We equip rehabilitation clinics with treadmill stations and install them on site. For these we need a floor-standing exoskeleton that walks a patient's right leg, with powered hip and knee, while the other leg walks freely.

1. Volume: ten a year, at a middle price. A general metal workshop builds it, with simple jigs and forms but no moulds or press tools.
2. Wearers: up to 85 kg, hip to knee 390 to 460 mm, knee to sole 410 to 480 mm. One therapist sets the lengths with hand keys, and they must not slip.
3. Hip: 25° forward to 20° back, with 45 N m continuously.
4. Knee: 5 to 65° of bend while the hip is forward of vertical, and still 35° with the hip 20° back. From 5° on, 20 N m continuously and 40 N m briefly.
5. A patient's knee has no fixed centre. The powered knee must also shift the lower leg lengthwise by 25 mm, up to 55° of bend.
6. The ankle is held at about a right angle. The foot bears the full body weight.
7. Belt speed: up to 1 km/h.
8. The machine's hip follows the wearer's: 50 mm of sway each way and 50 mm of rise and fall, with no more than 60 N up or down on the wearer.
9. Therapist and wearer each have a stop. Leg and belt halt together; our treadmill offers two stop loops. Without power the knee holds 40 N m at any angle, and staff can free the leg by hand.
10. Site: dry and indoors. The treadmill is 800 mm wide with its deck 105 mm above the floor. The stand, without the moving leg, stays within 1.6 m wide and 1.3 m long. The floor may be drilled.
11. Mass: 65 kg at most, for two people to carry in.
12. A handrail on the right bears 400 N down and 500 N sideways.
13. We supply the controller and 24 V DC: 650 W continuous, 1,000 W in peaks.

The designer's answer:

**What one stride asks**

Three loads set the sizes. The knee must give 40 N m as the foot takes weight, when it is almost straight. The ball of the foot bears 85 kg × 9.81 = 834 N. A push of 500 N on the handrail tries to tip the stand.

**The choices that shape the machine**

| Choice | Taken | Weighed against it | Why that loses |
|---|---|---|---|
| Knee drive | Two screw actuators from the thigh to one pin on a shank slider | Geared motor at the knee, second motor for the shift | The second motor would ride on the swinging shank; the first needs a reducer of 40 / (0.64 × 0.85) = 74:1 beside the knee |
| Screw lead | 4 mm | 5 mm | 611 N × 30 mm = 18 N m at 5° of knee, under the 20 asked |
| Hip height | Parallelogram of four 400 mm links | Upright ground shafts | A second set of shafts and ball bushings, for a middle-priced machine |
| Leg length | Bolts through rows of holes | Friction clamp | It can slip |

**Two motors that share a knee**

Both knee actuators end on one 6 mm pin. Moving them in one ratio turns the shank; another ratio slides the boot along it. The price is that the lever is shortest when the knee is straight.

Every actuator has a 24 V motor of 0.286 N m at 9 A, a 2:1 toothed belt and a 12 mm ball screw. Its push is 0.286 × 2 × 2π / 0.004 × 0.85 = 764 N. The knee drivers allow 20 A, so 1,697 N; the hip's allows 12.5 A, so 1,061 N. The 0.6 N m brakes hold 0.6 × 2 × 2π / 0.004 = 1,885 N before friction. With it they can hold 1,885 / 0.85 = 2,218 N, over the 2 kN rating of the load cells, whose overload limit must be checked before release.

| Axis, worst angle | Lever | Asked | Given |
|---|---|---|---|
| Hip, 30° forward | 65 mm | 45 N m | 50 N m |
| Knee, 5° | 30 mm | 20 N m, 40 briefly | 23 N m, 51 briefly |
| Knee on its brakes, 0° | 25 mm | 40 N m | 47 N m |

At the knee the nut turns and the screw slides. At the hip the screw turns and the nut pushes a smooth rod. Spindle, bearings, housing, belt case and tail eye are the same in all three.

At that 6 mm pin, the eyes hold spherical bearings, so that twist in the shank doesn't bend the screws. Their centres lie 4.4 mm outside the slider. On the brakes the pin sees up to 2,218 × 4.4 / 21.2 mm³ = 460 MPa, which calls for quenched and tempered 42CrMo4 with a yield of 750 MPa.

**A leg that hangs to one side**

Cuffs and boot sit 133 mm beside the bars, so the pivots carry a large tilting load. Flanged plain bushes take it in little room. The knee's are estimated at 4.7 kN each at peak: 4,700 / (10 × 9) = 52 MPa, against 150 allowed. Their flanges take the side load with 0.1 mm of play.

A steel stirrup inside the boot carries the foot. The ball of the foot is about 125 mm ahead of the ankle, so the moment is 834 × 0.125 = 104 N m. The bar is 32 × 10 mm with 4 mm tapped holes: 104,000 / (28 × 10² / 6) = 223 MPa at every step. Aluminium would crack there; 42CrMo4 stays far below its yield of 750 MPa, but its fatigue at the holes isn't shown yet. The 4 mm polypropylene shell gives the boot its shape and holds the straps.

**Letting the hip float**

The carrier hangs on the parallelogram, and a 500 N gas spring balances it. It lifts about 305 N at the bottom and 230 N at the top, against an estimated 255 N of carrier and leg. The hip travels from 886 to 1,120 mm above the floor. It also moves fore and aft on the links' arc, by about 45 mm in a stride of the tallest wearer; on a belt the wearer can follow that.

For sway, a carriage runs on two 16 mm shafts. Two springs centre it, and buffers end its travel at 60 mm each way.

**Fitting the next patient**

The thigh telescopes. Two M6 bolts set it from 380 to 470 mm in steps of 15. Fork, anchors and cuffs all ride on the lower half, so the knee's linkage is the same at every length. At the longest setting the plug still reaches 64 mm into the upper tube.

The boot arm bolts to any two neighbouring rows of eight on the slider, which puts the knee 396 to 492 mm above the liner in steps of 16. At worst, a wearer is 7.5 mm off the nearest step at the thigh and 8 mm at the shank.

**A stand that a push can tip**

With the rail at its highest, the push gives 500 × 0.919 = 460 N m. The 53 kg machine, even with its weight centred between feet 1,340 mm apart, resists with 520 × 0.67 = 348 N m. So the rear feet have lugs for M10 floor anchors. Thin stainless tube and folded sheet keep the mass down, and a closed tube under each base beam stiffens the open channel against twist.

**Stopping belt and leg together**

A safety relay reads both stop buttons and the treadmill's stop. It opens two contactors in series, the brakes' supply and the treadmill's two loops. A red lever on each motor releases its brake, and the screws then run backward by hand.

The relay also guards the ranges, because they depend on each other. From 63° of knee the slide must run out, or the short actuator is shut. Behind 5° of hip extension the knee's limit falls from 75 to 30°, which keeps the leg off the stand.

Cables hang in loops from the handrail. Each driver's four plugs have different numbers of ways, so its leads can't be swapped.

**How ten a year are made**

| Pieces | Material | Process | What it asks of the shape |
|---|---|---|---|
| Base, masts, ties | Stainless steel 304 | Sawn tube, folded sheet, welded | Square ends, open bends |
| Support arm, thigh and knee tubes, posts | Mild steel S235 | Sawn tube, drilled in jigs; the catch's turned boss is welded to the thigh tube | Plugs that clear corners and weld seam |
| Fork, anchors, slider, housings | Aluminium 6061-T6 | Milled or turned | Few set-ups, pockets with cutter radii |
| Shank bar, stirrup, boot plate, knee and slider pins | 42CrMo4 | Milled, bent, laser-cut, turned | Bought hardened, so no heat treatment |
| Guides and bushes | Acetal, phosphor bronze | Turned or milled | Plain steps |
| Boot shell | Polypropylene | Formed over a plug, trimmed | Sides that lean 3° |
| Driver cases, junction box | ASA, PETG | Printed | Flat floors |

Motors, ball screws, bearings, guides, gas spring, thigh catch, sensors and relays are bought.

**Building and servicing**

The base is welded first, then posts, links and carrier go on. Actuators are built on the bench. Arm, thigh and shank follow, then the knee actuators, cuffs, boot and cables.

Three bolts free the boot, which bares the boot arm's screws. To set the thigh, staff lock the gas spring and support the lower leg before they take out the bolts. A hand can slip, so a spring catch on the upper tube drops into the plug's row of holes and holds the lower leg while both bolts are out. Its 5 mm pin would bear even the 255 N of carrier and leg: 255 / 19.6 mm² = 13 MPa. Staff pull its knob to move the leg to another hole, and while it is pulled the leg still rests on their hand.

**The brief, point by point**

| Need | Verdict |
|---|---|
| 1. Price | Not costed; no moulds or press tools needed |
| 2. Lengths | Ranges met: 380 to 470 and 396 to 492 mm, held by bolts. Whether one therapist can set the thigh alone is to be tested |
| 3. Hip | Met: 28° forward and 23° back before the relay opens, 50 N m at worst |
| 4. Knee | Met: 3 to 73° before the relay opens; at least 36° with the hip 20° back; 23 and 51 N m |
| 5. Shift | Met: 26 mm before the relay opens, up to 61° |
| 6. Foot | Angle met: the stirrup is bent through 89°. Weight to be tested: the stirrup sees 223 MPa against a yield of 750, but its fatigue and the calf strap's rivets are unproven and must first be worked out |
| 7. Belt speed | To be tested; estimated at 1.2 km/h |
| 8. Floating hip | Travel met: 60 mm of sway each way; wearers and stride take 140 + 50 = 190 of the 234 mm of height. Force estimated at 50 N up to 25 N down, to be tested: friction may add only 10 N, so the gas spring's charge must be matched to the weighed carrier and leg |
| 9. Stops | Holding met: 47 N m; stopping to be tested, and so is the hand force that moves the freed leg |
| 10. Site | Met: 872 mm between the beams; stand 1,406 × 1,123 mm |
| 11. Mass | To be weighed: 53 to 61 kg estimated as drawn, before pads |
| 12. Handrail | Down met: 400 × 182 / 1,047 mm³ = 70 MPa with the load on the rail's rear end, a third of its yield. Sideways to be tested: at the highest setting, a push at the rail's rear end would put about 215 MPa in a riser with a 1.5 mm wall, which is about its yield. The risers' wall is therefore 3 mm: 215 × 1,047 / 1,815 mm³ = 124 MPa, for 0.8 kg more. The posts' welded feet have still to be calculated |
| 13. Supply | Missed by 34 W if all three drives run at their rating at once: 3 × 9 A × 24 V = 648 W, and 36 W for control. Your controller must limit that, and hold the drives' peaks under 40 A; you have yet to confirm that it can |

Two weak spots remain. Near the straight knee the motors can't give 40 N m for long, so a wearer who stands still is held by the brakes. The fine screw lead that gives this torque also limits the walking speed, so need 7 stays open until the leg has walked at 1 km/h. A third is a miss and can't stay: at the combined limits of hip and knee only the relay, not a mechanical stop, keeps the boot off the mast. Masts, mast tie and lower links must be padded where the boot can strike them. How thick the pads may be has to be worked out from the gap that the relay leaves, at every leg length and hip height.

The model that follows doesn't have these pads yet, and I won't release it to the workshop without them.

design.py (build123d, millimetres) builds the pieces and their assembly, and ends with product, the parts list, where each made piece names the folder of its shop programs. Part 1 of 4:

FILE: design.py
"""Lower limb rehabilitation exoskeleton: a hinged hip and a parallel knee of two freedoms, on a floor stand.

x runs backward, y outward from the wearer's right leg, z up. Pieces of the thigh are drawn about the hip pin,
pieces of the shank about the knee pin, pieces of an actuator about its screw, from the outer face of the belt case.
"""
import math
from contextlib import contextmanager

from build123d import *


# ---------------------------------------------------------------- linkage
HIP_HEIGHT, THIGH_LENGTH = 950, 410
HIP_FLEXION, KNEE_FLEXION = 12, 55
HIP_LIMITS, KNEE_LIMITS, SLIDE_LIMITS, SLIDE_WALKING = (-25, 30), (0, 75), (-5, 25), 20  # ranges
# The ranges hang together. From 63 to 75 degrees of knee the slide must run out from -5 to 20, or the short actuator is shut.
# From 5 to 25 degrees of hip extension the knee's limit falls from 75 to 30, which keeps the leg off back plate, links and mast at every length and height.
# The safety relay guards all these borders.
LEVER_PIN = (31, 0, 95)  # on the thigh
LONG_PIN, SHORT_PIN = (79, -27, -169), (37, 31, -306)  # on the thigh
SLIDER_PIN = (52, 0, -273)  # on the shank
ANCHOR_PIN = (425, 0, 75)  # on the support arm
LEG_Y = -133  # middle of cuffs and boot
PIN_D, CLEVIS_WIDTH, EYE_WIDTH, EYE_GAP, EYE_BORE = 8, 24, 10, 10.4, 10
BALL_BORE, BALL_D, BALL_SEAT, BALL_PRESS, BALL_RING, BALL_EYE_WIDTH, BALL_EYE_GAP = 6, 10, 14, 0.02, 4, 8, 8.8  # GE6C in the eyes on the slider

# ---------------------------------------------------------------- actuator
BARREL_D, MOTOR_END_D, BELT_CENTRES, BELT_TRAVEL = 54, 52, 53.2, 1  # the motor slides this far each way, to fit and tension the belt
CASE_FLOOR, CASE_TOP, PLATE_TOP, HOUSING_TOP, FLANGE_TOP = 3, 22, 27, 83, 86
TIE_CIRCLE, NUT_CIRCLE, MOTOR_CIRCLE, MOTOR_PILOT = 48, 28, 32, 22
BEARING_BORE, BEARING_D, BEARING_WIDTH, BEARING_START = 25, 37, 7, 28.6  # 7805, angular contact
BEARING_END = BEARING_START + 2 * BEARING_WIDTH
BEARING_NIP = 0.4  # the motor plate stands this far off the housing, so that its screws clamp even the narrowest pair of outer rings
HOUSING_FOOT = PLATE_TOP + BEARING_NIP
SHOULDER_D, CHAMBER_D, SPINDLE_TOP, NUT_D, NUT_FLANGE_D, NUT_TOP, NUT_SINK = 33, 38, 53, 21, 36, 58, 3.2
PULLEY_BORE, PULLEY_START, BELT_MIDDLE, BELT_WIDTH, BELT_PITCH, PULLEY_TEETH = 20, 9.5, 15, 9, 3, (40, 20)  # HTD 3M
SCREW_D, SCREW_PITCH, GUIDE_D = 12, 4, 16  # all three screws have one start, so the pitch is their lead
MOTOR_D, MOTOR_LENGTH, MOTOR_CAP, ENCODER_HEIGHT = 45, 93, 7, 17
TUBE_D, TUBE_BORE, TUBE_START, LONG_TUBE, SHORT_TUBE, PLUG_THREAD, PLUG_HEAD, PLUG_NOSE = 30, 25, 65, 208, 131, 26, 4, 8
CELL_D, CELL_LENGTH, TAIL_EYE, SCREW_EYE, STUD, JAM_ROOM, JAM_NUT = 30, 18, 20, 18, 8, 4, 3  # TAIL_EYE runs from pin to cell
COLLAR_D, COLLAR_LENGTH, COLLAR_NECK, COLLAR_FLAT, COLLAR_BORE, COLLAR_SHOULDER = 38, 16, 16, 16.5, 18, 2
GUIDE_RADIUS = TAIL_EYE + CELL_LENGTH + COLLAR_NECK + COLLAR_LENGTH / 2
PISTON_D, PISTON_LENGTH, LONG_SCREW, SHORT_SCREW = 24.6, 7, 267, 180
ROD_D, ROD_LENGTH, ROD_THREAD, ROD_NUT, HIP_SCREW, CAP_PLATE = 20, 162, 16, 22, 167, 4
LONG_ROLL, SHORT_ROLL = -20, 28  # the knee motors lean to either side
MOTOR_RATED, MOTOR_AMPS, MOTOR_RPM, EFFICIENCY = 0.286, 9, 6700, 0.85  # N m at its rated current
PEAK_AMPS = {"hip": 12.5, "long": 20, "short": 20}  # where each driver chops
BRAKE_LEVER_ANGLE = 70  # from the motor's plug toward the far side

# ---------------------------------------------------------------- support arm, thigh, shank
ARM_HEIGHT, ARM_WIDTH, ARM_WALL, ARM_CORNER, ARM_LENGTH, ARM_MOUTH = 60, 40, 3, 5, 245, 42  # arm and thigh are EN 10219 tubes
ARM_SCREWS = [(x, z) for x in (123, 197) for z in (-17, 17)]
STOP_SCREWS, TIE_HOLES, NOSE_SCREWS = [(62, 21), (81, -21)], [(80, 21), (65, -21)], [(-26, -2.5), (-26, 2.5)]
CORE_START, CORE_END, CORE_HEIGHT, CORE_WIDTH = 105, 455, 53.6, 33.6  # cores and plugs are milled to suit the batch of tube, 0.3 to 0.4 under its bore
CORE_CHAMFER, STOP_CHAMFER, SEAM_WIDTH, SEAM_DEPTH = 3, 1.5, 13, 1  # room for a tube's corners and weld seam
FOOT_SCREWS, ANCHOR_SCREWS = [(x, z) for x in (273, 296) for z in (-18, 18)], (405, 443)
PIVOT_D, PIVOT_SEAT, PIVOT_PLAY, PIN_COLLAR, SENSOR_SCREWS, HUB_D = 10, 12, 0.1, 17, 28, 20  # plain bushes 10 x 12 in H7 seats
PIVOT_FLANGE_D, PIVOT_FLANGE, HIP_BUSH = 18, 1, 5  # the bushes' flanges lie inside, between limb and wall, and take the side load
THIGH_SIDE, THIGH_WALL, THIGH_CORNER, THIGH_TOP, THIGH_END = 30, 2, 4, 118, -391
LEVER_SCREWS, FORK_SCREWS = [(9, 104), (9, 85)], (-362, -373, -384)
# The thigh telescopes behind the cuffs. The knee tube carries fork, sector, both anchors and the cuffs; its plug slides in the thigh tube,
# where two bolts through a row of holes set hip pin to knee pin to 380 to 470 in steps of 15
THIGH_SETTINGS, THIGH_MOUTH, LENGTH_BOLTS = range(380, 471, 15), -166, (-111, -156)
LENGTH_HOLES = sorted({z + length - THIGH_LENGTH for z in LENGTH_BOLTS for length in THIGH_SETTINGS})
THIGH_TAKE_UP = THIGH_LENGTH - THIGH_SETTINGS[0]
# A spring catch between the bolts meets a hole of the plug at every setting, and holds the lower leg while they are out.
# Its pin has more play than the bolts, so it carries nothing in walking
CATCH_Z, CATCH_PIN, CATCH_THREAD, CATCH_BOSS_D, CATCH_BOSS = LENGTH_BOLTS[1] + 15, 5, 10, 14, 8
KNEE_TUBE_TOP, FORK_PLUG_TOP = THIGH_MOUTH - THIGH_TAKE_UP - 1, -HUB_D / 2 - THIGH_TAKE_UP - 2
LONG_ANCHOR_ROWS, MOUNT_SCREWS = (-207, -253), [(x, z) for x in (-6.5, 6.5) for z in (-219, -243)]
LONG_ANCHOR_SCREWS, SHORT_ANCHOR_SCREWS = [(-4, z) for z in LONG_ANCHOR_ROWS], [(0, -272), (0, -290)]  # y and z
LONG_ANCHOR_DOWELS, SHORT_ANCHOR_DOWELS = [(7, z) for z in LONG_ANCHOR_ROWS], [(0, -281), (0, -310)]  # y and z; they take the actuators' thrust and its twist
ANCHOR_DOWEL, ANCHOR_DOWEL_LENGTH, DOWEL_FIT, DOWEL_PROUD, LONG_ANCHOR_STRUT, LONG_ANCHOR_FOOT = 6, 16, 0.02, 4, 2, 14
THIGH_PLUG, THIGH_PLUG_LENGTH, PLUG_LIP, PLUG_REBATE = 25.7, 42, 2, 2
CLOSE_HOLE = 4.1  # M4 screws that work in shear
FORK_RADIUS, FORK_SLOT, FORK_FLOOR, FORK_TOP, FORK_GROOVE, KNEE_BUSH = 19, 14, 14, -356, 10, 9
SECTOR_Y, SECTOR_THICKNESS, SECTOR_HALF, SLOT_WIDTH, SLOT_ANGLES = 8, 6, 14, 10, (0, 81)
SECTOR_TOP_SCREWS, SECTOR_FOOT_SCREWS = [(39, -284), (49, -288)], [(26, -361), (26, -372)]
BAR_WIDTH, BAR_THICKNESS, BAR_SHOULDER, BAR_LENGTH, BAR_HOLES = 22, 16, -24, 311, (-35, -70)
BAR_FACE = KNEE_BUSH + PIVOT_PLAY - THIGH_SIDE / 2
BAR_MIDDLE, BAR_BACK = BAR_FACE + BAR_THICKNESS / 2, BAR_FACE + BAR_THICKNESS
BLOCK_Z, BLOCK_LENGTH, BLOCK_HEIGHT, BLOCK_PATTERN, RAIL_LENGTH, RAIL_HEIGHT, RAIL_PITCH = (-243, -181), 58.8, 16, 25, 160, 10, 40  # two MGN15H
BLOCK_TOP, RAIL_Z = BAR_FACE - BLOCK_HEIGHT, (sum(BLOCK_Z) - sum(SLIDE_LIMITS)) / 2
STOP_D, STOP_LENGTH, STOP_SLOT, STOP_DEPTH, SLIDE_SENSOR_SCREWS = 10, 30, 10.4, 6, 46
SLIDER_FACE, SLIDER_WALL, SLIDER_NOSE, LOCK_STUD_Y = BLOCK_TOP - 8, (17, 26), 9, 15
RING, RING_SCREWS = (-16, -316), [(-22, -262), (-22, -278)]
BOOT_ARM_Z, BOOT_ARM_THICKNESS = -228, 26
# The boot arm is screwed to any two rows of the slider: in walking, the knee pin is then 396 to 492 above the liner. It is drawn at its shortest.
SIZE_STEP, SIZE_ROWS, SIZE_COLUMNS, SLIDER_TAIL_X = 16, 8, (5, 21.5), 0
BOOT_ARM_ROWS = (BOOT_ARM_Z - SIZE_STEP / 2, BOOT_ARM_Z + SIZE_STEP / 2)
BOOT_ARM_SCREWS = [(x, z) for x in SIZE_COLUMNS for z in BOOT_ARM_ROWS]
SIZE_HOLES = [(x, BOOT_ARM_ROWS[1] - k * SIZE_STEP) for k in range(SIZE_ROWS) for x in SIZE_COLUMNS]

# ---------------------------------------------------------------- cuffs and boot
CUFF_X, CUFF_Z, CUFF_R, PAD_THICKNESS, PAD_HEIGHT, BAND_HEIGHT, WEBBING = -6, (-151, -241), 88, 10, 68, 50, 2
CUFF_ARC, CARRIER_ARC, FLAP_ARC, CARRIER_SHEET, MOUNT_WIDTH = (-150, 208), (30, 150), (-165, -30), 5, 40
MOUNT_SEAT_TOP, MOUNT_RELIEF = -213, 0.5  # above its seat on the knee tube, the mount stands clear of the thigh tube
CUFF_SCREWS, CUFF_RIVETS = ([(angle, z) for angle in angles for z in (-14, 14)] for angles in ((82.5, 97.5), (38, 142)))
BOOT_BACK, BOOT_WALL, BOOT_LEAN, BOOT_PLATE, BOOT_SOLE = 55.2, 4, math.tan(math.radians(3)), 5, -397
BOOT_ROWS = [  # x and z of back and sole, half width, depth of the round, fullness
    (55, -40, 70, 66, 2.4), (55, -130, 70, 66, 2.4), (55, -200, 64, 60, 2.6), (55, -290, 47, 48, 3), (60, -330, 44, 44, 3),
    (61, -358, 42, 40, 3), (52, -380, 42, 36, 3), (30, -392, 44, 32, 3.4), (-19, -396, 50, 30, 4), (-90, -397, 58, 28, 4.5),
    (-160, -397, 58, 28, 4.5), (-225, -397, 48, 28, 4)]
BOOT_TRIM = [  # rim, toe, heel window and calf window: x, z, corner radius
    (70, -57), (20, -77, 70), (-21, -122, 50), (-11, -183, 150), (22, -266, 300), (46, -358, 27), (-40, -367, 200), (-117, -369, 25),
    (-136, -385, 40), (-196, -389, 15), (-209, -404), (-209, -430), (80, -430), (80, -300), (60, -274), (44, -226, 100), (37, -197, 10), (70, -170), (70, -142),
    (31, -179, 11), (21, -140, 35), (70, -80)]
BOOT_SCREWS, CALF_RIVET, ANKLE_RIVET, FOOT_RIVET, TOE_RIVET = (-170, -275, -287), (-3, -140), (39, -296), (-26, -380), (-110, -380)
STIRRUP_WIDTH, STIRRUP_THICKNESS, STIRRUP_RADIUS, STIRRUP_ANGLE, STIRRUP_TOE = 32, 10, 36, 89, 102  # the last: its straight under the foot
STIRRUP_TOP, HEEL_CENTRE, SOLE_SCREWS = BOOT_SCREWS[0] + 8, (4.1, -345.2), (70, 92)
LINER_WIDTH, LINER_THICKNESS, LINER_LAP = 60, 5, 5
TREAD_THICKNESS, TREAD_SIDE = 2, [(-20, 30, 12), (-100, 40, 100), (-160, 40, 60), (-190, 34, 12)]  # x, half width, corner radius
RIVET_D, SIDE_STRAP_WIDTH, CALF_HALF, TOE_HALF = 4, 24, 65.9, 58.7  # the halves: where the side strap lies on the shell
CALF_STRAP = dict(half=CALF_HALF + WEBBING, reach=50, radius=36, width=34, tip=30)
ANKLE_STRAP = dict(half=43.9, reach=66, radius=24, width=46, tip=22)
FOOT_STRAP = dict(half=49.9, reach=44, radius=20, width=40, tip=22)
SUNK_HEAD, RIVET_SINK, SINK_LEAD, TOE_SEAT = 7, 7.2, 1, TOE_HALF + WEBBING + 0.1  # the countersinks start SINK_LEAD above the heads, for the shell is curved
SINK_D = RIVET_SINK + 2 * SINK_LEAD
BOOT_RIVETS = {CALF_RIVET: (CALF_STRAP["half"] + WEBBING, 8), ANKLE_RIVET: (ANKLE_STRAP["half"] + WEBBING, 6),  # y under the round head, and length to the sunk one
               FOOT_RIVET: (FOOT_STRAP["half"] + WEBBING, 7), TOE_RIVET: (TOE_SEAT, 7)}
STRAP_TAIL, STRAP_ANGLES = 13, (198, 234, 108)
BUCKLE_WEBBING, BUCKLE_BARS, STRAP_TAPER, STRAP_END = 25, 8, (11, 19), 36  # from the middle of the buckle; the end that is folded back

# ---------------------------------------------------------------- pelvic carrier
PELVIS_Y, PELVIS_Z, SHAFT_X, SHAFT_SPREAD, SHAFT_D, EAR_SPREAD, EAR_THICKNESS = -285, 980, 307, 93, 16, 235, 20
SLEEVE_LENGTH, SLEEVE_SIDE, SLEEVE_NECK, SLEEVE_SLOPE, BUSHING_D, BUSHING_FLANGE, BUSHING_PATTERN = 208, 40, 44, 12, 28, 6, 27  # LMK16UU
SWAY_ROOM = EAR_SPREAD - EAR_THICKNESS / 2 - SLEEVE_LENGTH / 2 - BUSHING_FLANGE
# Two springs on the upper shaft centre the carriage with 1.2 N a mm, and a buffer inside each ends its way
BUFFER_D, BUFFER_LENGTH, SWAY_SPRING_D, SWAY_WIRE, SWAY_COILS, SWAY_FREE = 26, 55, 32, 2.2, 15, 185
SWAY = SWAY_ROOM - BUFFER_LENGTH
BEAM_BACK, CARRIAGE_FRONT, CARRIAGE_BACK, CARRIAGE_SCREWS, CARRIAGE_SCREW_Z = -1, 2, 27, (-80, 0, 80), 62  # from the shafts
SLEEVE_SLIT, SLIT_WIDTH, SLIT_BACK, TRUSS_PITCH, TRUSS_DEPTH = 20, 3.5, CARRIAGE_FRONT + 0.1, 34, 3
BEAM_WIDTH, BEAM_HEIGHT, BEAM_WALL, BEAM_LENGTH, BEAM_SCREWS, FOOT_PLATE = 20, 40, 2, 364, (14, 34), 12
SADDLE_Y, SADDLE_WIDTH, SADDLE_SCREWS = 90, 28, 30
PLATE_X, PLATE_THICKNESS, EAR_SCREWS, SPRING_TOP = 339, 8, 11, 100

# ---------------------------------------------------------------- stand
# The wearer walks on a treadmill between the base beams, deck 80 to 150 high, in the clinic's own harness, whose pelvic belt
# is buckled round the support arm and the lateral beam. The hip floats with him between 886 and 1120.
LINK_LENGTH, LINK_SIDE, LINK_END, LINK_ANGLE, LINK_LIMITS, LINK_SPREAD, LINK_PIN_D, LINK_BUSH_D = 400, 40, 14, 20, (10.5, 50), 155, 10, 14
BRACKET_GAP, BRACKET_SHEET, BRACKET_REACH, BRACKET_HEIGHT, BRACKET_SCREWS = 42, 3, 30, 44, 13
LINK_X = PLATE_X + PLATE_THICKNESS + BRACKET_REACH
MAST_PIN_X = LINK_X + LINK_LENGTH * math.cos(math.radians(LINK_ANGLE))
MAST_PIN_Z = PELVIS_Z - LINK_LENGTH * math.sin(math.radians(LINK_ANGLE))
MAST_SIDE, MAST_WALL, MAST_LENGTH, TIE_HEIGHTS, TOP_TIE, TUBE_CORNER = 50, 1.5, 945, (620, 1000), (30, 30, 1.5), 3
MAST_SLEEVE = (12, 2.5, 49)  # diameter, wall, length
MAST_X = MAST_PIN_X + BRACKET_REACH + MAST_SIDE / 2
BASE_TOP, BASE_SHEET, BASE_SKIRT = 45, 2, 42
BASE_TUBE, BASE_TUBE_X = (60, 30, 1.5), (-184, 840)  # width, height, wall; its ends
BASE_PLAN = [(-170, 155), (850, 155), (850, 307), (-232, 307), (-232, 252)]  # the flat of the top, inside its bends
# Each foot is turned from above by a key in its stem, and locked by a set screw on top of it. The rear feet stand under the ends of the cross beam;
# their lugs take M10 floor anchors, set on site, which a push of 500 N on the handrail pulls with 130 N.
CROSS_LENGTH, FOOT_BOSS, FRONT_FOOT, REAR_FOOT_SPREAD = 1400, 25, (-207, 266), 670
FOOT_THREAD, FOOT_STEM_TOP, FOOT_LOCK, FOOT_KEY_HOLE, ANCHOR_LUG = 12, 32, 12, 13, 50
MAST_FOOT = BASE_TOP + MAST_SIDE
POST_X, POST_Y, POST_SIDE, POST_WALL, POST_LENGTH, POST_SLOT, POST_SLOT_TOP = (-150, 438), 270, 55, 2, 515, 28, 466
POST_HOLES, POST_SETTING, POST_BOLT, CAP_SCREW_Z = [56 + 28 * k for k in range(15)], 12, 39, 500
SOCKET_SIDE, SOCKET_LENGTH, GUSSET_SHEET, INSERT_SIDE, CAP_HEIGHT, CAP_SPIGOT, SLIDE_BLOCK = 60, 137, 3, 50.4, 17, 26, 33
SOCKET_PLAY, INSERT_PLAY = (SOCKET_SIDE - POST_SIDE) / 2 - POST_WALL, (POST_SIDE - INSERT_SIDE) / 2 - POST_WALL
RAIL_D, RAIL_WALL, RISER_WALL, HANDRAIL_Z, HANDRAIL_X, TEE_D, TEE_DROP, TEE_SOCKET = 32, 1.5, 3, 863, (-220, 620), 40, 66, 40
RISER_FOOT = BASE_TOP + POST_HOLES[POST_SETTING] - 15
RISER_LENGTH = HANDRAIL_Z - TEE_DROP + TEE_SOCKET - RISER_FOOT

# ---------------------------------------------------------------- electrics
DRIVER_X, AMPLIFIER_X, DRIVER_SIZE, AMPLIFIER_SIZE = (-79, 14, 97), (216, 291, 366), (50, 90, 35), (64, 56, 28)
BOARD_SIZE, BOARD_Z, BOARD_HOLES = (45, 84, 1.6), 7, [(x, y) for x in (-18.5, 18.5) for y in (-38, 38)]
POWER_PLUG_Y, POWER_PIN_X, POWER_PIN_PITCH, SIGNAL_PLUG_Y, CASE_WALL = -20, 12.8, 3.96, 18, 2
# No two plugs of a driver have the same number of ways, so its leads can't be swapped; the live plug is too wide for the motor's window.
PLUGS = {  # side of the case, y, ways, width, height
    "Power connector": (-1, POWER_PLUG_Y, 7, 28, 9.4), "Motor connector": (1, POWER_PLUG_Y, 6, 24.5, 9.4),  # JST VH
    "Signal connector": (-1, SIGNAL_PLUG_Y, 10, 22, 5), "Encoder connector": (1, SIGNAL_PLUG_Y, 11, 24, 5)}  # JST PH
BOX_SIZE, BOX_Z, BOX_WALL, BOX_BOLTS, BOX_DECK = (130, 180, 100), 820, 3, 45, 11
BOX_SCREWS = [(x * (BOX_SIZE[0] / 2 - 7), y * (BOX_SIZE[1] / 2 - 7)) for x in (-1, 1) for y in (-1, 1)]
EARTH_Y, INLET_THREADS, RIVET_NUT_D, RIVET_NUT_HEAD = 74, (25, 20), 6, 0.8
BOX_NUTS = (-BOX_BOLTS, BOX_BOLTS, EARTH_Y)
HARNESS_TIES, HARNESS_Y, HOUSING_SWITCH = (135, 328.5, 540), 57, (63, 68)  # the last: height on the nut housing, and angle from the motor
BOX_SOCKETS, BOX_GLANDS, BOX_PORT_Z, BOX_BUTTONS = (-20, 22), (-30, 0, 30), 80, {"Stop": (30, -52), "Reset": (30, -6)}
TREADMILL_PORT = 34
BOX_UNITS = {  # width, length and height; tabs; places
    "Safety relay": ((96, 92, 45), [(-53, 0), (53, 0)], [(0, -30)]),
    "Contactor": ((30, 36, 40), [(0, -23)], [(42, 47), (8, 47)]),
    "Terminal block": ((20, 44, 18), [(0, -28), (0, 28)], [(-42, 50)])}
UNIT_SCREWS = [(x + u, y + v) for _, tabs, places in BOX_UNITS.values() for x, y in places for u, v in tabs]

PITCH = {2: 0.4, 2.5: 0.45, 3: 0.5, 4: 0.7, 5: 0.8, 6: 1, 8: 1.25, 12: 1.75}
CLEAR = {2.5: 2.9, 3: 3.4, 4: 4.5, 5: 5.5, 6: 6.6, 8: 9}
X, Y, Z = Vector(1, 0, 0), Vector(0, 1, 0), Vector(0, 0, 1)
CUT, COMMON = Mode.SUBTRACT, Mode.INTERSECT


# ================================================================ sketches and features
def polar(radius, angle, centre=(0, 0)):
    return (centre[0] + radius * math.cos(math.radians(angle)), centre[1] + radius * math.sin(math.radians(angle)))


def bolt_circle(d, z, start=0, centre=(0, 0)):
    return [(*polar(d / 2, start + 90 * k, centre), z) for k in range(4)]


def outline(points):
    """A sketch through (u, v) corners; a third number rounds that corner."""
    corners, edges, ends = [Vector(*p[:2]) for p in points], [], []
    for k, (p, at) in enumerate(zip(points, corners)):
        a, b = (corners[k - 1] - at).normalized(), (corners[(k + 1) % len(corners)] - at).normalized()
        radius, half = p[2] if len(p) > 2 else 0, math.radians(a.get_angle(b)) / 2
        back = radius / math.tan(half)
        ends.append((at + a * back, at + (a + b).normalized() * (radius / math.sin(half) - radius) if radius else None, at + b * back))
    for k, (start, middle, end) in enumerate(ends):
        if middle:
            edges.append(Edge.make_three_point_arc(start, middle, end))
        if (ends[(k + 1) % len(ends)][0] - end).length > 1e-6:
            edges.append(Edge.make_line(end, ends[(k + 1) % len(ends)][0]))
    return Face(Wire(edges))


def rectangle(u0, u1, v0, v1, r=0):
    return outline([(u0, v0, r), (u1, v0, r), (u1, v1, r), (u0, v1, r)])


def square(width, height, r=0):
    return rectangle(-width / 2, width / 2, -height / 2, height / 2, r)


def disc(d, centre=(0, 0)):
    return Face(Wire.make_circle(d / 2, Plane((*centre, 0))))


def hull(*circles):
    """A sketch drawn tight round (u, v, radius) circles, taken anticlockwise."""
    pairs, edges = list(zip(circles, circles[1:] + circles[:1])), []
    sides = [math.degrees(math.atan2(b[1] - a[1], b[0] - a[0]) - math.acos((a[2] - b[2]) / math.dist(a[:2], b[:2]))) for a, b in pairs]
    for k, (a, b) in enumerate(pairs):
        sweep = (sides[k] - sides[k - 1]) % 360
        edges.append(Edge.make_three_point_arc(*(polar(a[2], sides[k] - sweep * f, a) for f in (1, 0.5, 0))))
        edges.append(Edge.make_line(polar(a[2], sides[k], a), polar(b[2], sides[k], b)))
    return Face(Wire(edges))


def slot(width, a, b):
    """A slot whose ends are centred on a and b."""
    return hull((*a, width / 2), (*b, width / 2))


def sector(r0, r1, a0, a1, centre=(0, 0)):
    arc = lambda r: Edge.make_three_point_arc(*(polar(r, a, centre) for a in (a0, (a0 + a1) / 2, a1)))
    return Face(Wire([arc(r0), arc(r1), *(Edge.make_line(polar(r0, a, centre), polar(r1, a, centre)) for a in (a0, a1))]))


def hexagon(flats):
    return outline([polar(flats / math.sqrt(3), 60 * k) for k in range(6)])


def extrude_x(sketch, x0, x1, mode=Mode.ADD):
    """The sketch's u is y, its v is z."""
    extrude(Plane.YZ.offset(x0) * sketch, amount=x1 - x0, dir=X, mode=mode)


def extrude_y(sketch, y0, y1, mode=Mode.ADD):
    """The sketch's u is x, its v is z."""
    extrude(Plane.XZ.offset(-y0) * sketch, amount=y1 - y0, dir=Y, mode=mode)


def extrude_z(sketch, z0, z1, mode=Mode.ADD):
    extrude(Plane.XY.offset(z0) * sketch, amount=z1 - z0, dir=Z, mode=mode)


def revolve_steps(outside, inside=(), edge=0.4):
    """A turned body about z. Steps are (diameter, from z, to z); the edges at both ends get a lead-in."""
    def line(steps, way):
        points = [(d / 2, z) for d, *span in steps for z in span]
        (r0, z0), (r1, z1) = points[0], points[-1]
        first = [(r0 + way * edge, z0), (r0, z0 + edge)] if r0 and edge else [(r0, z0)]
        last = [(r1, z1 - edge), (r1 + way * edge, z1)] if r1 and edge else [(r1, z1)]
        return first + points[1:-1] + last

    profile = line(outside, -1) + line(inside or [(0, outside[0][1], outside[-1][2])], 1)[::-1]
    revolve(Plane.XZ * outline(profile), Axis.Z)


def holes(points, way, d, depth, sink=0, seam=None):
    """Holes from these points; sink is the diameter of a 90 degree countersink or lead-in."""
    profile = [(0, 0), (sink / 2, 0), (d / 2, (sink - d) / 2)] if sink else [(0, 0), (d / 2, 0)]
    drill = Solid.revolve(Plane.XZ * outline(profile + [(d / 2, depth), (0, depth)]), 360, Axis.Z)
    with Locations([Location(Plane(p, z_dir=way, x_dir=seam)) for p in points]):
        add(drill, mode=CUT)


def tapped(points, way, d, depth):
    """Blind tapped holes, drilled three pitches deeper than their thread."""
    holes(points, way, round(d - PITCH[d], 2 if d < 3 else 1), depth + 3 * PITCH[d])
    holes(points, way, d, depth)


def bush_seat(y, d, at=(0, 0)):
    """A hole along y through faces at -y and y, with a lead-in at both."""
    for s in (-1, 1):
        holes(at_y([at], s * y), -s * Y, d, y, sink=d + 0.6)


def box_tube(width, height, wall, corner, start, end, along=extrude_z):
    along(square(width, height, corner), start, end)
    along(square(width - 2 * wall, height - 2 * wall, max(corner - wall, 0)), start, end, CUT)


def at_y(points, y):
    return [(x, y, z) for x, z in points]


# ================================================================ actuator
def case_outline():
    return hull((0, 0, BARREL_D / 2), (BELT_CENTRES, 0, MOTOR_END_D / 2))


def make_belt_case():
    with BuildPart() as case:
        extrude_z(case_outline(), 0, CASE_TOP)
        extrude_z(slot(42.8, (0, 0), (BELT_CENTRES, 0)), CASE_FLOOR, CASE_TOP, CUT)
        extrude_z(disc(8, (TIE_CIRCLE / 2, 0)), CASE_FLOOR, CASE_TOP)  # post inside the belt's loop
        holes(bolt_circle(TIE_CIRCLE, CASE_TOP), -Z, 3.2, CASE_TOP)
        holes([(0, 0, 0)], Z, GUIDE_D, CASE_FLOOR, sink=GUIDE_D + 0.6)
    return case.part


def make_motor_plate():
    with BuildPart() as plate:
        extrude_z(case_outline(), CASE_TOP, PLATE_TOP)
        extrude_z(disc(BEARING_D - 0.1), PLATE_TOP, BEARING_START)  # pilots the housing and clamps the outer rings
        extrude_z(disc(SHOULDER_D), CASE_TOP, BEARING_START, CUT)
        holes(bolt_circle(TIE_CIRCLE, CASE_TOP), Z, 3.2, PLATE_TOP - CASE_TOP)
        for width, places in ((MOTOR_PILOT + 0.1, [(BELT_CENTRES, 0, 0)]), (3.2, bolt_circle(MOTOR_CIRCLE, 0, 0, (BELT_CENTRES, 0)))):
            for x, y, _ in places:
                extrude_z(slot(width, (x - BELT_TRAVEL, y), (x + BELT_TRAVEL, y)), CASE_TOP, PLATE_TOP, CUT)
    return plate.part


def make_nut_housing():
    with BuildPart() as housing:
        revolve_steps([(BARREL_D, HOUSING_FOOT, HOUSING_TOP)],
                      [(BEARING_D, HOUSING_FOOT, BEARING_END), (SHOULDER_D, BEARING_END, 44.5), (CHAMBER_D, 44.5, HOUSING_TOP)])
        tapped(bolt_circle(TIE_CIRCLE, HOUSING_FOOT), Z, 3, 10.5)
        tapped(bolt_circle(TIE_CIRCLE, HOUSING_TOP, 45), -Z, 3, 8.5)
    return housing.part


def make_spindle():
    with BuildPart() as spindle:
        revolve_steps([(PULLEY_BORE, 3.5, 11.5), (PULLEY_BORE - 0.03, 11.5, BEARING_START + 0.5), (BEARING_BORE, BEARING_START + 0.5, BEARING_END),
                       (28, BEARING_END, 45), (NUT_FLANGE_D, 45, SPINDLE_TOP)], [(13.5, 3.5, 31.5), (NUT_D, 31.5, SPINDLE_TOP)])  # M20 x 1 at the tip
        extrude_z(rectangle(-12, -9.5, -8, 8), BELT_MIDDLE - 3, BELT_MIDDLE + 3, CUT)  # flat for the pulley's set screw
        tapped(bolt_circle(NUT_CIRCLE, SPINDLE_TOP), -Z, 3, 5.8)
    return spindle.part


def make_tube_flange():
    with BuildPart() as flange:
        revolve_steps([(CHAMBER_D - 0.2, TUBE_START - 2, HOUSING_TOP), (BARREL_D, HOUSING_TOP, FLANGE_TOP)],
                      [(TUBE_BORE, TUBE_START - 2, TUBE_START), (TUBE_D + 0.4, TUBE_START, TUBE_START + 3), (TUBE_D, TUBE_START + 3, 77),
                       (TUBE_D + 0.3, 77, FLANGE_TOP)])  # M30 x 1 above its relief
        holes(bolt_circle(TIE_CIRCLE, FLANGE_TOP, 45), -Z, 3.2, FLANGE_TOP - HOUSING_TOP)
    return flange.part


def actuator_tube(length):
    with BuildPart() as tube:  # M30 x 1 outside at the foot, M26 x 1 inside at the tail
        revolve_steps([(TUBE_D, 0, length)], [(TUBE_BORE, 0, length - 11), (PLUG_THREAD, length - 11, length)], 0.3)
    return tube.part


def make_long_tube():
    return actuator_tube(LONG_TUBE)


def make_short_tube():
    return actuator_tube(SHORT_TUBE)


PLUG_STEPS = [(PLUG_THREAD, -PLUG_NOSE, -2), (PLUG_THREAD - 1.6, -2, 0)]


def make_tail_plug():
    with BuildPart() as plug:
        revolve_steps([*PLUG_STEPS, (TUBE_D, 0, PLUG_HEAD)])
        holes([(0, 0, PLUG_HEAD)], -Z, 6, PLUG_HEAD + PLUG_NOSE)
    return plug.part


def make_neck_plug():
    seat_top = COLLAR_SHOULDER + COLLAR_LENGTH
    with BuildPart() as plug:  # closes the short tube and carries the guide collar
        revolve_steps([*PLUG_STEPS, (TUBE_D, 0, COLLAR_SHOULDER), (COLLAR_BORE - 0.04, COLLAR_SHOULDER, seat_top), (13, seat_top, seat_top + COLLAR_NECK)])
        tapped([(0, 0, seat_top + COLLAR_NECK)], -Z, 6, 10)
    return plug.part


def make_guide_collar():
    with BuildPart() as collar:  # turned to face the sector, then locked by its set screw
        revolve_steps([(COLLAR_D, 0, COLLAR_LENGTH)], [(COLLAR_BORE, 0, COLLAR_LENGTH)])
        extrude_z(rectangle(-15, 15, -COLLAR_D, -COLLAR_FLAT), 0, COLLAR_LENGTH, CUT)
        holes([(0, -COLLAR_D / 2, COLLAR_LENGTH / 2)], Y, 5, COLLAR_D)
    return collar.part


def make_guide_roller():
    with BuildPart() as roller:  # clamped by its screw: it slides in the slot of the sector
        revolve_steps([(SLOT_WIDTH - 0.4, 0, SECTOR_THICKNESS + 1)], [(5.2, 0, SECTOR_THICKNESS + 1)], 0.3)
    return roller.part


def make_screw_bush():
    with BuildPart() as bush:  # guides and wipes the screw
        revolve_steps([(20, -2, 0), (GUIDE_D - 0.04, 0, CASE_FLOOR)], [(SCREW_D + 0.2, -2, CASE_FLOOR)], 0.3)
    return bush.part


def make_screw_piston():
    with BuildPart() as piston:
        revolve_steps([(PISTON_D, 0, PISTON_LENGTH)], [(0, 0, PISTON_LENGTH - 2), (20.1, PISTON_LENGTH - 2, PISTON_LENGTH)], 0.3)
        holes([(0, 0, 0)], Z, 6, PISTON_LENGTH - 2)
    return piston.part


def eye(head, shank, length):
    with BuildPart() as part:
        extrude_y(disc(head), -EYE_WIDTH / 2, EYE_WIDTH / 2)
        extrude_y(rectangle(-shank / 2, shank / 2, 0, length), -EYE_WIDTH / 2, EYE_WIDTH / 2)
        holes([(0, -EYE_WIDTH / 2, 0)], Y, EYE_BORE, EYE_WIDTH, sink=EYE_BORE + 0.6)
        holes([(0, 0, length)], -Z, 6, length)
    return part.part


def make_tail_eye():
    return eye(20, 20, TAIL_EYE - JAM_ROOM)


def make_screw_eye():
    return eye(15, 15, SCREW_EYE)


def make_ball_eye():
    half = BALL_EYE_WIDTH / 2
    with BuildPart() as part:  # it tilts 2.5 degrees each way; then its flanks take the screw's torque
        extrude_y(hull((0, 0, 9), (6, SCREW_EYE - 1, 1), (-6, SCREW_EYE - 1, 1)), -half, half)
        holes([(0, half, 0)], -Y, BALL_SEAT - BALL_PRESS, half + BALL_RING / 2, sink=BALL_SEAT + 0.6)
        holes([(0, half, 0)], -Y, BALL_SEAT - 1.5, BALL_EYE_WIDTH)
        holes([(0, 0, SCREW_EYE)], -Z, 6, SCREW_EYE)
    return part.part


def make_screw_hub():
    with BuildPart() as hub:  # takes the nut's place in the hip's spindle, where the screw turns
        revolve_steps([(NUT_D - 0.04, 32, SPINDLE_TOP), (NUT_FLANGE_D, SPINDLE_TOP, NUT_TOP)], [(8, 32, NUT_TOP)])
        holes(bolt_circle(NUT_CIRCLE, NUT_TOP), -Z, CLEAR[3], NUT_TOP - SPINDLE_TOP)
        holes([(NUT_D / 2, 0, 44)], -X, 3, NUT_D)
    return hub.part


def make_push_rod():
    with BuildPart() as rod:  # M16 x 1 for the nut's nose
        revolve_steps([(ROD_D - 0.1, 0, ROD_LENGTH)], [(ROD_THREAD, 0, 11), (15, 11, 116), (0, 116, ROD_LENGTH)], 0.3)
        tapped([(0, 0, ROD_LENGTH)], -Z, 6, 10)
    return rod.part


def make_rod_piston():
    with BuildPart() as piston:
        revolve_steps([(PISTON_D, 0, PISTON_LENGTH)], [(21.1, 0, 2), (ROD_THREAD + 0.2, 2, PISTON_LENGTH)], 0.3)
    return piston.part


def make_tip_bush():
    with BuildPart() as bush:
        revolve_steps([(14.7, 0, STUD)])
        holes([(0, 0, 0)], Z, 6, STUD)
    return bush.part


def make_rod_gland():
    with BuildPart() as gland:
        revolve_steps([*PLUG_STEPS, (TUBE_D, 0, PLUG_HEAD)], [(ROD_D, -PLUG_NOSE, PLUG_HEAD)])
    return gland.part


def make_cap_plate():
    with BuildPart() as plate:
        extrude_z(disc(BARREL_D + 2), -CAP_PLATE, 0)
        extrude_z(square(37, 2 * BARREL_D), -CAP_PLATE, 0, COMMON)
        holes([(0, 0, 0)], -Z, CLEAR[6], CAP_PLATE)
        holes(bolt_circle(TIE_CIRCLE, 0)[1::2], -Z, 3.2, CAP_PLATE)
    return plate.part


def headed_pin(d, grip, head, groove, clip, play=0.05):
    with BuildPart() as pin:  # groove for a DIN 6799 clip
        end = -grip - 0.2 - clip - 0.1
        revolve_steps([(d - play, end - 2, end), (groove, end, -grip - 0.2), (d - play, -grip - 0.2, 0), (head, 0, 2)])
    return pin.part


SLIDER_PIN_GRIP, SLIDER_PIN_PLAY = SHORT_PIN[1] - LONG_PIN[1] + BALL_EYE_GAP, 0.02
LINK_PIN_GRIP = BRACKET_GAP + 2 * BRACKET_SHEET


def make_clevis_pin():
    return headed_pin(PIN_D, CLEVIS_WIDTH, 11, 6, 0.7)


def make_slider_pin():
    return headed_pin(BALL_BORE, SLIDER_PIN_GRIP, 14, 5, 0.7, SLIDER_PIN_PLAY)


def make_link_pin():
    return headed_pin(LINK_PIN_D, LINK_PIN_GRIP, 13, 8, 1)


# ================================================================ support arm
def make_support_arm():
    half, top = ARM_WIDTH / 2, ARM_HEIGHT / 2
    with BuildPart() as arm:
        box_tube(ARM_WIDTH, ARM_HEIGHT, ARM_WALL, ARM_CORNER, -top, ARM_LENGTH, extrude_x)
        extrude_y(outline([(-top, -top, top), (ARM_LENGTH, -top), (ARM_LENGTH, top), (-top, top, top)]), -half, half, COMMON)
        extrude_z(rectangle(-2 * top, ARM_MOUTH, ARM_WALL - half, half - ARM_WALL, 5.5), -top, top, CUT)  # the thigh swings here
        extrude_y(rectangle(-2 * top, 0, -5.5, 5.5), -half, 0.5 - half, CUT)  # shallow groove to the nose
        bush_seat(half, PIVOT_SEAT)
        holes(at_y(ARM_SCREWS, -half), Y, CLEAR[6], ARM_WIDTH)
        holes(at_y(STOP_SCREWS, -half), Y, CLEAR[4], ARM_WIDTH)
        holes(at_y(TIE_HOLES, -half), Y, 3.4, ARM_WIDTH)
        holes(at_y(NOSE_SCREWS, -half), Y, 2, ARM_WALL)
        holes(at_y([(0, -SENSOR_SCREWS / 2), (0, SENSOR_SCREWS / 2), (160, -23), (160, 23)], half), -Y, 3, ARM_WALL)
    return arm.part


def make_hip_stop():
    half = ARM_WIDTH / 2 - ARM_WALL - 0.2
    reach = lambda angle, z: (THIGH_SIDE / 2) / math.cos(math.radians(angle)) + z * math.tan(math.radians(angle))
    back, front = -HIP_LIMITS[0] + 2, HIP_LIMITS[1] + 2  # the thigh meets it two degrees past its range
    with BuildPart() as stop:
        extrude_y(outline([(reach(back, 25.5), -25.5), (88, -25.5, 2), (88, 25.5, 2), (reach(front, 25.5), 25.5), (reach(front, 8), 8), (reach(back, 8), -8)]), -half, half)
        chamfer(stop.edges().filter_by(Plane.XZ), STOP_CHAMFER)
        extrude_y(rectangle(0, 90, -SEAM_WIDTH / 2, SEAM_WIDTH / 2), -half, SEAM_DEPTH - half, CUT)
        for s in (-1, 1):
            tapped(at_y(STOP_SCREWS, s * half), -s * Y, 4, 11)
        holes(at_y(TIE_HOLES, -half), Y, 4.5, 2 * half)
    return stop.part


def make_arm_core():
    half, top = CORE_WIDTH / 2, CORE_HEIGHT / 2
    with BuildPart() as core:  # joins the arm to the lateral beam and carries the hip actuator's anchor
        extrude_y(rectangle(CORE_START, CORE_END, -top, top, 5), -half, half)
        chamfer(core.edges().filter_by(Plane.XZ), CORE_CHAMFER)
        extrude_y(rectangle(0, ARM_LENGTH, -SEAM_WIDTH / 2, SEAM_WIDTH / 2), -half, SEAM_DEPTH - half, CUT)
        for start, end in ((132, 188), (206, 262), (306, 394)):
            extrude_y(rectangle(start, end, -10 if start < ARM_LENGTH else -18, 10 if start < ARM_LENGTH else 18, 8.5), -half, half, CUT)
        for s in (-1, 1):
            tapped(at_y(ARM_SCREWS, s * half), -s * Y, 6, 12.5)
        holes(at_y(FOOT_SCREWS, -half), Y, CLEAR[6], CORE_WIDTH)
        holes([(x, 0, -top) for x in ANCHOR_SCREWS], Z, CLEAR[6], CORE_HEIGHT)
    return core.part


def make_hip_anchor():
    x, _, z = ANCHOR_PIN
    foot, half = CORE_HEIGHT / 2, CLEVIS_WIDTH / 2
    with BuildPart() as anchor:
        extrude_y(outline([(396, foot), (452, foot), (452, foot + 20, 4), (x + 7, z + 11, 11), (x - 11, z + 11, 9), (x - 11, z - 24, 8), (396, foot + 22, 4)]), -half, half)
        extrude_x(rectangle(-EYE_GAP / 2, EYE_GAP / 2, z - 14, z + 20), 390, 460, CUT)
        holes([(x, -half, z)], Y, PIN_D, CLEVIS_WIDTH, sink=PIN_D + 0.6)
        tapped([(s, 0, foot) for s in ANCHOR_SCREWS], Z, 6, 13.5)
    return anchor.part


HIP_PIN_END, KNEE_PIN_END = (22, 3), (15, 1)  # the far end, and how deep the magnet sits: it stands proud of the knee's magnetic steel


def pivot_pin(outside, far, recess):
    near = outside[0][1]
    with BuildPart() as pin:  # turns with its limb; the far end carries the angle sensor's magnet
        revolve_steps(outside, [(3, near, near + 2), (0, near + 2, far - recess), (6.1, far - recess, far)], 0.3)
        extrude_z(rectangle(-8, -4.5, -6, 6), -3, 3, CUT)
    return pin.part


def make_hip_pin():
    return pivot_pin([(9, -22.7, -22.1), (PIN_COLLAR, -22.1, -21.1), (PIVOT_D, -21.1, HIP_PIN_END[0])], *HIP_PIN_END)


def make_knee_pin():
    return pivot_pin([(PIVOT_D, -14.5, KNEE_PIN_END[0])], *KNEE_PIN_END)


def make_hip_hub():
    half, end = THIGH_SIDE / 2, THIGH_SIDE / 2 + 1 - PIVOT_PLAY
    with BuildPart() as hub:  # pressed in up to its flange
        revolve_steps([(HUB_D + 2, -end, -half), (HUB_D + 0.04, -half, half), (PIN_COLLAR, half, end)], [(PIVOT_D + 0.02, -end, end)], 0.3)
        holes([(-HUB_D, 0, 0)], X, 4, HUB_D)
    return hub.part


# ================================================================ thigh
def make_thigh_tube():
    half = THIGH_SIDE / 2
    with BuildPart() as tube:  # its weld seam lies in the far wall
        box_tube(THIGH_SIDE, THIGH_SIDE, THIGH_WALL, THIGH_CORNER, THIGH_MOUTH, THIGH_TOP - PLUG_LIP)
        holes([(0, -half, 0)], Y, HUB_D, THIGH_SIDE, sink=HUB_D + 0.6)
        holes([(-half, 0, 0)], X, CLEAR[4], THIGH_WALL)  # reaches the hub's set screw
        holes(at_y(LEVER_SCREWS, -half), Y, CLOSE_HOLE, THIGH_SIDE)
        holes([(-half, 0, z) for z in LENGTH_BOLTS], X, CLEAR[6], THIGH_SIDE)
        holes([(-half, 0, CATCH_Z)], X, CATCH_PIN + 0.2, THIGH_WALL)
    return tube.part


def make_catch_boss():
    with BuildPart() as boss:  # welded to the thigh tube before it is plated
        revolve_steps([(CATCH_BOSS_D, 0, CATCH_BOSS)], [(CATCH_THREAD, 0, CATCH_BOSS)])
    return boss.part


def make_knee_tube():
    half = THIGH_SIDE / 2
    with BuildPart() as tube:  # the thigh's lower half, from the same length of stock as the thigh tube
        box_tube(THIGH_SIDE, THIGH_SIDE, THIGH_WALL, THIGH_CORNER, THIGH_END + PLUG_LIP, KNEE_TUBE_TOP)
        holes([(-half, *at) for at in LONG_ANCHOR_SCREWS], X, CLEAR[6], THIGH_SIDE)
        holes([(-half, *at) for at in SHORT_ANCHOR_SCREWS], X, CLEAR[5], THIGH_SIDE)
        holes([(half, *at) for at in LONG_ANCHOR_DOWELS + SHORT_ANCHOR_DOWELS], -X, ANCHOR_DOWEL + DOWEL_FIT, THIGH_WALL)
        holes([(-half, 0, z) for z in FORK_SCREWS], X, CLOSE_HOLE, THIGH_SIDE)
        holes(at_y(MOUNT_SCREWS, -half), Y, CLEAR[5], THIGH_SIDE)
    return tube.part

def round_tube(d, wall, length):
    with BuildPart() as tube:
        revolve_steps([(d, 0, length)], [(d - 2 * wall, 0, length)], 0)
    return tube.part


def make_lever_plug():
    with BuildPart() as plug:  # closes the top of the thigh tube and holds the threads for the clevis
        extrude_z(square(THIGH_PLUG, THIGH_PLUG, 3), THIGH_TOP - THIGH_PLUG_LENGTH, THIGH_TOP)
        extrude_z(disc(20, (0, THIGH_PLUG / 2 + 10 - SEAM_DEPTH)), THIGH_TOP - THIGH_PLUG_LENGTH, THIGH_TOP, CUT)
        extrude_z(square(THIGH_SIDE, THIGH_SIDE, THIGH_CORNER), THIGH_TOP - PLUG_LIP, THIGH_TOP)
        for s in (-1, 1):
            tapped(at_y(LEVER_SCREWS, s * THIGH_PLUG / 2), -s * Y, 4, 8.5)
    return plug.part


def make_fork_plug():
    half, flat = THIGH_PLUG / 2, THIGH_PLUG / 2 - PLUG_REBATE
    with BuildPart() as plug:  # fills the knee tube, where fork, anchors and cuff mount are screwed on, and runs on into the thigh tube
        extrude_y(rectangle(-half, half, THIGH_END, FORK_PLUG_TOP, 1), PLUG_REBATE - half, half - PLUG_REBATE)
        extrude_y(rectangle(-flat, flat, THIGH_END, FORK_PLUG_TOP), -half, half)
        extrude_y(rectangle(-flat, flat, THIGH_END, THIGH_END + PLUG_LIP), -THIGH_SIDE / 2, THIGH_SIDE / 2)
        extrude_y(rectangle(-3, 3, THIGH_END, FORK_PLUG_TOP), half - SEAM_DEPTH, THIGH_SIDE, CUT)
        extrude_y(rectangle(-8.5, 8.5, -354, -298, 5.5), -half, half, CUT)
        holes([(-half, 0, z) for z in FORK_SCREWS], X, CLEAR[4], THIGH_PLUG)
        holes([(-half, 0, z) for z in LENGTH_HOLES], X, CLEAR[6], THIGH_PLUG)
        holes([(-half, *at) for at in LONG_ANCHOR_SCREWS], X, CLEAR[6], THIGH_PLUG)
        holes([(-half, *at) for at in SHORT_ANCHOR_SCREWS], X, CLEAR[5], THIGH_PLUG)
        holes([(-half, *at) for at in LONG_ANCHOR_DOWELS + SHORT_ANCHOR_DOWELS], X, CLEAR[ANCHOR_DOWEL], THIGH_PLUG)
        holes(at_y(MOUNT_SCREWS, -half), Y, CLEAR[5], THIGH_PLUG)
    return plug.part


def make_lever_clevis():
    x, _, z = LEVER_PIN
    half, low, high = THIGH_SIDE / 2, z - 19, z + 16
    with BuildPart() as clevis:
        extrude_y(rectangle(3, 20, low, high), -half - 3, half + 3)
        extrude_y(outline([(20, z - 10), (x + 10, z - 10, 10), (x + 10, z + 10, 10), (20, z + 10)]), -CLEVIS_WIDTH / 2, CLEVIS_WIDTH / 2)
        extrude_z(rectangle(0, half, -half - 0.1, half + 0.1), low, high, CUT)
        extrude_z(rectangle(20, 50, -EYE_GAP / 2, EYE_GAP / 2), low, high, CUT)
        holes([(x, -CLEVIS_WIDTH / 2, z)], Y, PIN_D, CLEVIS_WIDTH, sink=PIN_D + 0.6)
        holes(at_y(LEVER_SCREWS, -half - 3), Y, CLEAR[4], THIGH_SIDE + 6)
    return clevis.part


def make_long_anchor():
    x, y, z = LONG_PIN
    half, near, far = THIGH_SIDE / 2, y - CLEVIS_WIDTH / 2, y + CLEVIS_WIDTH / 2
    high, low = LONG_ANCHOR_ROWS[0] + 9, LONG_ANCHOR_ROWS[1] - 9
    with BuildPart() as anchor:
        extrude_y(outline([(34, -180), (x + 7, -180, 8), (110, -169, 6), (92, -138, 14), (50, -132, 6)]), near, far)
        extrude_y(outline([(half, low), (32, low), (64, -172), (64, -150, 6), (44, -150), (28, high, 10.5), (half, high)]),
                  far, LONG_ANCHOR_STRUT)  # strut: it passes behind the cuff mount's cross bar and clears the length bolts' nuts
        extrude_y(rectangle(half, 28, low, high), LONG_ANCHOR_STRUT, LONG_ANCHOR_FOOT)  # foot
        extrude_z(rectangle(x - 16, 120, y - EYE_GAP / 2, y + EYE_GAP / 2), -185, -125, CUT)
        holes([(x, near, z)], Y, PIN_D, CLEVIS_WIDTH, sink=PIN_D + 0.6)
        holes(at_y([(100, -166), (87, -147)], near), Y, 5.5, CLEVIS_WIDTH)
        tapped([(half, *at) for at in LONG_ANCHOR_SCREWS], X, 6, 11.5)
        holes([(half, *at) for at in LONG_ANCHOR_DOWELS], X, ANCHOR_DOWEL - DOWEL_FIT, 28 - half)
    return anchor.part


def make_short_anchor():
    x, y, z = SHORT_PIN
    half, face, far = THIGH_SIDE / 2, SECTOR_Y + SECTOR_THICKNESS, y + CLEVIS_WIDTH / 2
    with BuildPart() as anchor:
        extrude_y(outline([(half, z - 11), (x + 7, z - 11, 9), (56, -293, 6), (56, -278, 6), (30, -264), (half, -264)]), face, far)
        extrude_y(rectangle(half, 27, z - 11, -264), -12, face)
        extrude_x(rectangle(y - EYE_GAP / 2, y + EYE_GAP / 2, z - 20, z + 13), 0, 70, CUT)
        holes([(x, face, z)], Y, 12, y - CLEVIS_WIDTH / 2 - face)
        holes([(x, face, z)], Y, PIN_D, far - face)
        tapped(at_y(SECTOR_TOP_SCREWS, face), Y, 4, 7.5)
        holes([(half, *at) for at in SHORT_ANCHOR_SCREWS], X, 5, 27 - half)
        holes([(half, *at) for at in SHORT_ANCHOR_DOWELS], X, ANCHOR_DOWEL - DOWEL_FIT, 27 - half)
    return anchor.part


def make_knee_fork():
    half, knee = THIGH_SIDE / 2, -THIGH_LENGTH
    with BuildPart() as fork:
        extrude_y(outline([(-FORK_RADIUS, FORK_TOP), (-FORK_RADIUS, knee - FORK_RADIUS, FORK_RADIUS), (FORK_RADIUS + 2, knee - FORK_RADIUS, FORK_RADIUS),
                           (FORK_RADIUS + 2, FORK_TOP)]), -half, half)
        extrude_y(outline([(half, -390), (FORK_RADIUS + 2, -390), (FORK_RADIUS + 2, -377, 6.5), (31, -377), (31, FORK_TOP), (half, FORK_TOP)]), 3, SECTOR_Y)  # lug for the sector's foot
        extrude_y(rectangle(-half - 0.1, half + 0.1, THIGH_END, 0), -half, half, CUT)
        extrude_x(rectangle(-FORK_SLOT / 2, FORK_SLOT / 2, knee - 30, knee + FORK_FLOOR), -30, 30, CUT)  # its floor stops the straight knee
        extrude_y(rectangle(-FORK_GROOVE / 2, FORK_GROOVE / 2, knee, THIGH_END), -half, 0.5 - half, CUT)  # shallow groove from the pin
        bush_seat(half, PIVOT_SEAT, (0, knee))
        tapped(at_y([(-SENSOR_SCREWS / 2, knee), (SENSOR_SCREWS / 2, knee)], half), -Y, 3, 5)
        holes([(-FORK_RADIUS, 0, z) for z in FORK_SCREWS], X, CLOSE_HOLE, 5)
        holes([(half, 0, z) for z in FORK_SCREWS], X, 4, 6)
        holes(at_y(SECTOR_FOOT_SCREWS, SECTOR_Y), -Y, 3, SECTOR_Y - 3)
    return fork.part


def make_guide_sector():
    centre, (a0, a1) = (SHORT_PIN[0], SHORT_PIN[2]), (a - 90 for a in SLOT_ANGLES)
    inner, outer, y0, y1 = GUIDE_RADIUS - SECTOR_HALF, GUIDE_RADIUS + SECTOR_HALF, SECTOR_Y, SECTOR_Y + SECTOR_THICKNESS
    with BuildPart() as part:
        extrude_y(sector(inner, outer, -125, 40, centre), y0, y1)
        extrude_y(outline([(32, -292), (32, -277, 4), (90, -283), (90, -304), (46, -296, 6)]), y0, y1)
        extrude_y(outline([(21.2, -400), (130, -400), (130, -330), (112, -285.3, 26), (21.2, -275.9)]), y0, y1, COMMON)
        extrude_y(sector(GUIDE_RADIUS - SLOT_WIDTH / 2, GUIDE_RADIUS + SLOT_WIDTH / 2, a0, a1, centre), y0, y1, CUT)
        holes(at_y([polar(GUIDE_RADIUS, a, centre) for a in (a0, a1)], y0), Y, SLOT_WIDTH, SECTOR_THICKNESS)
        holes(at_y(SECTOR_TOP_SCREWS, y0), Y, CLEAR[4], SECTOR_THICKNESS)
        holes(at_y(SECTOR_FOOT_SCREWS, y1), -Y, CLEAR[3], SECTOR_THICKNESS, sink=7.1)
    return part.part


CUFF_SEAT, CUFF_BAR_Z = CUFF_R + WEBBING + CARRIER_SHEET, sum(CUFF_Z) / 2
MOUNT_ENDS = (CUFF_Z[1] - 24, CUFF_Z[0] + 24)
CLEAT_SCREWS = [(x, CUFF_BAR_Z + z) for x in (-63, -53) for z in (-6, 6)] + [(x, CUFF_BAR_Z) for x in (32, 40)]


def round_cuff(radius, angle, z):
    """A point at this radius from a cuff's middle, and the way outward."""
    return Vector(*polar(radius, angle), z), Vector(*polar(1, angle), 0)


def make_cuff_mount():
    face, half = -THIGH_SIDE / 2, MOUNT_WIDTH / 2
    with BuildPart() as mount:
        extrude_y(rectangle(CUFF_X - half, CUFF_X + half, *MOUNT_ENDS, 4), LEG_Y + CUFF_R, face)
        extrude_z(disc(2 * CUFF_SEAT, (CUFF_X, LEG_Y)), *MOUNT_ENDS, CUT)  # the carriers lie in this hollow
        arm = [(CUFF_X - half, 20), (CUFF_X - half, 11, 5.5), (-70, 11, 3), (-70, -11, 3), (CUFF_X - half, -11, 5.5), (CUFF_X - half, -20),
               (CUFF_X + half, -20), (CUFF_X + half, -11, 5.5), (46, -11, 3), (46, 11, 3), (CUFF_X + half, 11, 5.5), (CUFF_X + half, 20)]
        extrude_y(outline([(x, CUFF_BAR_Z + z, *r) for x, z, *r in arm]), face - 8, face)
        extrude_y(rectangle(-80, 80, MOUNT_SEAT_TOP, MOUNT_ENDS[1]), face - MOUNT_RELIEF, face, CUT)
        for angle, z in CUFF_SCREWS:
            at, out = round_cuff(CUFF_SEAT - 0.1, angle, z)
            tapped([at + Vector(CUFF_X, LEG_Y, height) for height in CUFF_Z], out, 4, 13)
        tapped(at_y(MOUNT_SCREWS, face), -Y, 5, 16.5)
        holes(at_y(CLEAT_SCREWS, face), -Y, 3, 8)
    return mount.part


def cuff_layer(inner, thickness, height, arc, openings):
    with BuildPart() as layer:
        extrude_z(sector(inner, inner + thickness, *arc), -height / 2, height / 2)
        for angle, z, d in openings:
            at, out = round_cuff(inner - 1, angle, z)
            holes([at], out, d, thickness + 2)
    return layer.part


# The screws clamp the carrier itself: their heads lie in holes of band and pad, where a key reaches them.
KEY_HOLES, RIVET_HOLES = [(*at, 9) for at in CUFF_SCREWS], [(*at, RIVET_D + 0.2) for at in CUFF_RIVETS]
CUFF_LAYERS = {"pad": (CUFF_R - PAD_THICKNESS, PAD_THICKNESS, PAD_HEIGHT, CUFF_ARC, KEY_HOLES),
               "band": (CUFF_R, WEBBING, BAND_HEIGHT, CUFF_ARC, KEY_HOLES + RIVET_HOLES),
               "carrier": (CUFF_R + WEBBING, CARRIER_SHEET, BAND_HEIGHT, CARRIER_ARC, [(*at, CLEAR[4]) for at in CUFF_SCREWS] + RIVET_HOLES),
               "flap": (CUFF_R + WEBBING, WEBBING, BAND_HEIGHT - 4, FLAP_ARC, [])}


def make_cuff_pad():
    return cuff_layer(*CUFF_LAYERS["pad"])


def make_cuff_band():
    return cuff_layer(*CUFF_LAYERS["band"])


def make_cuff_carrier():
    return cuff_layer(*CUFF_LAYERS["carrier"])


def make_cuff_flap():
    return cuff_layer(*CUFF_LAYERS["flap"])


# ================================================================ shank
RAIL_SCREWS = [RAIL_Z + (k - 1.5) * RAIL_PITCH for k in range(4)]
BLOCK_SCREWS = [(x * BLOCK_PATTERN / 2, z * BLOCK_PATTERN / 2) for x in (-1, 1) for z in (-1, 1)]
SLIDER_SCREWS = [(x, block + z) for block in BLOCK_Z for x, z in BLOCK_SCREWS]
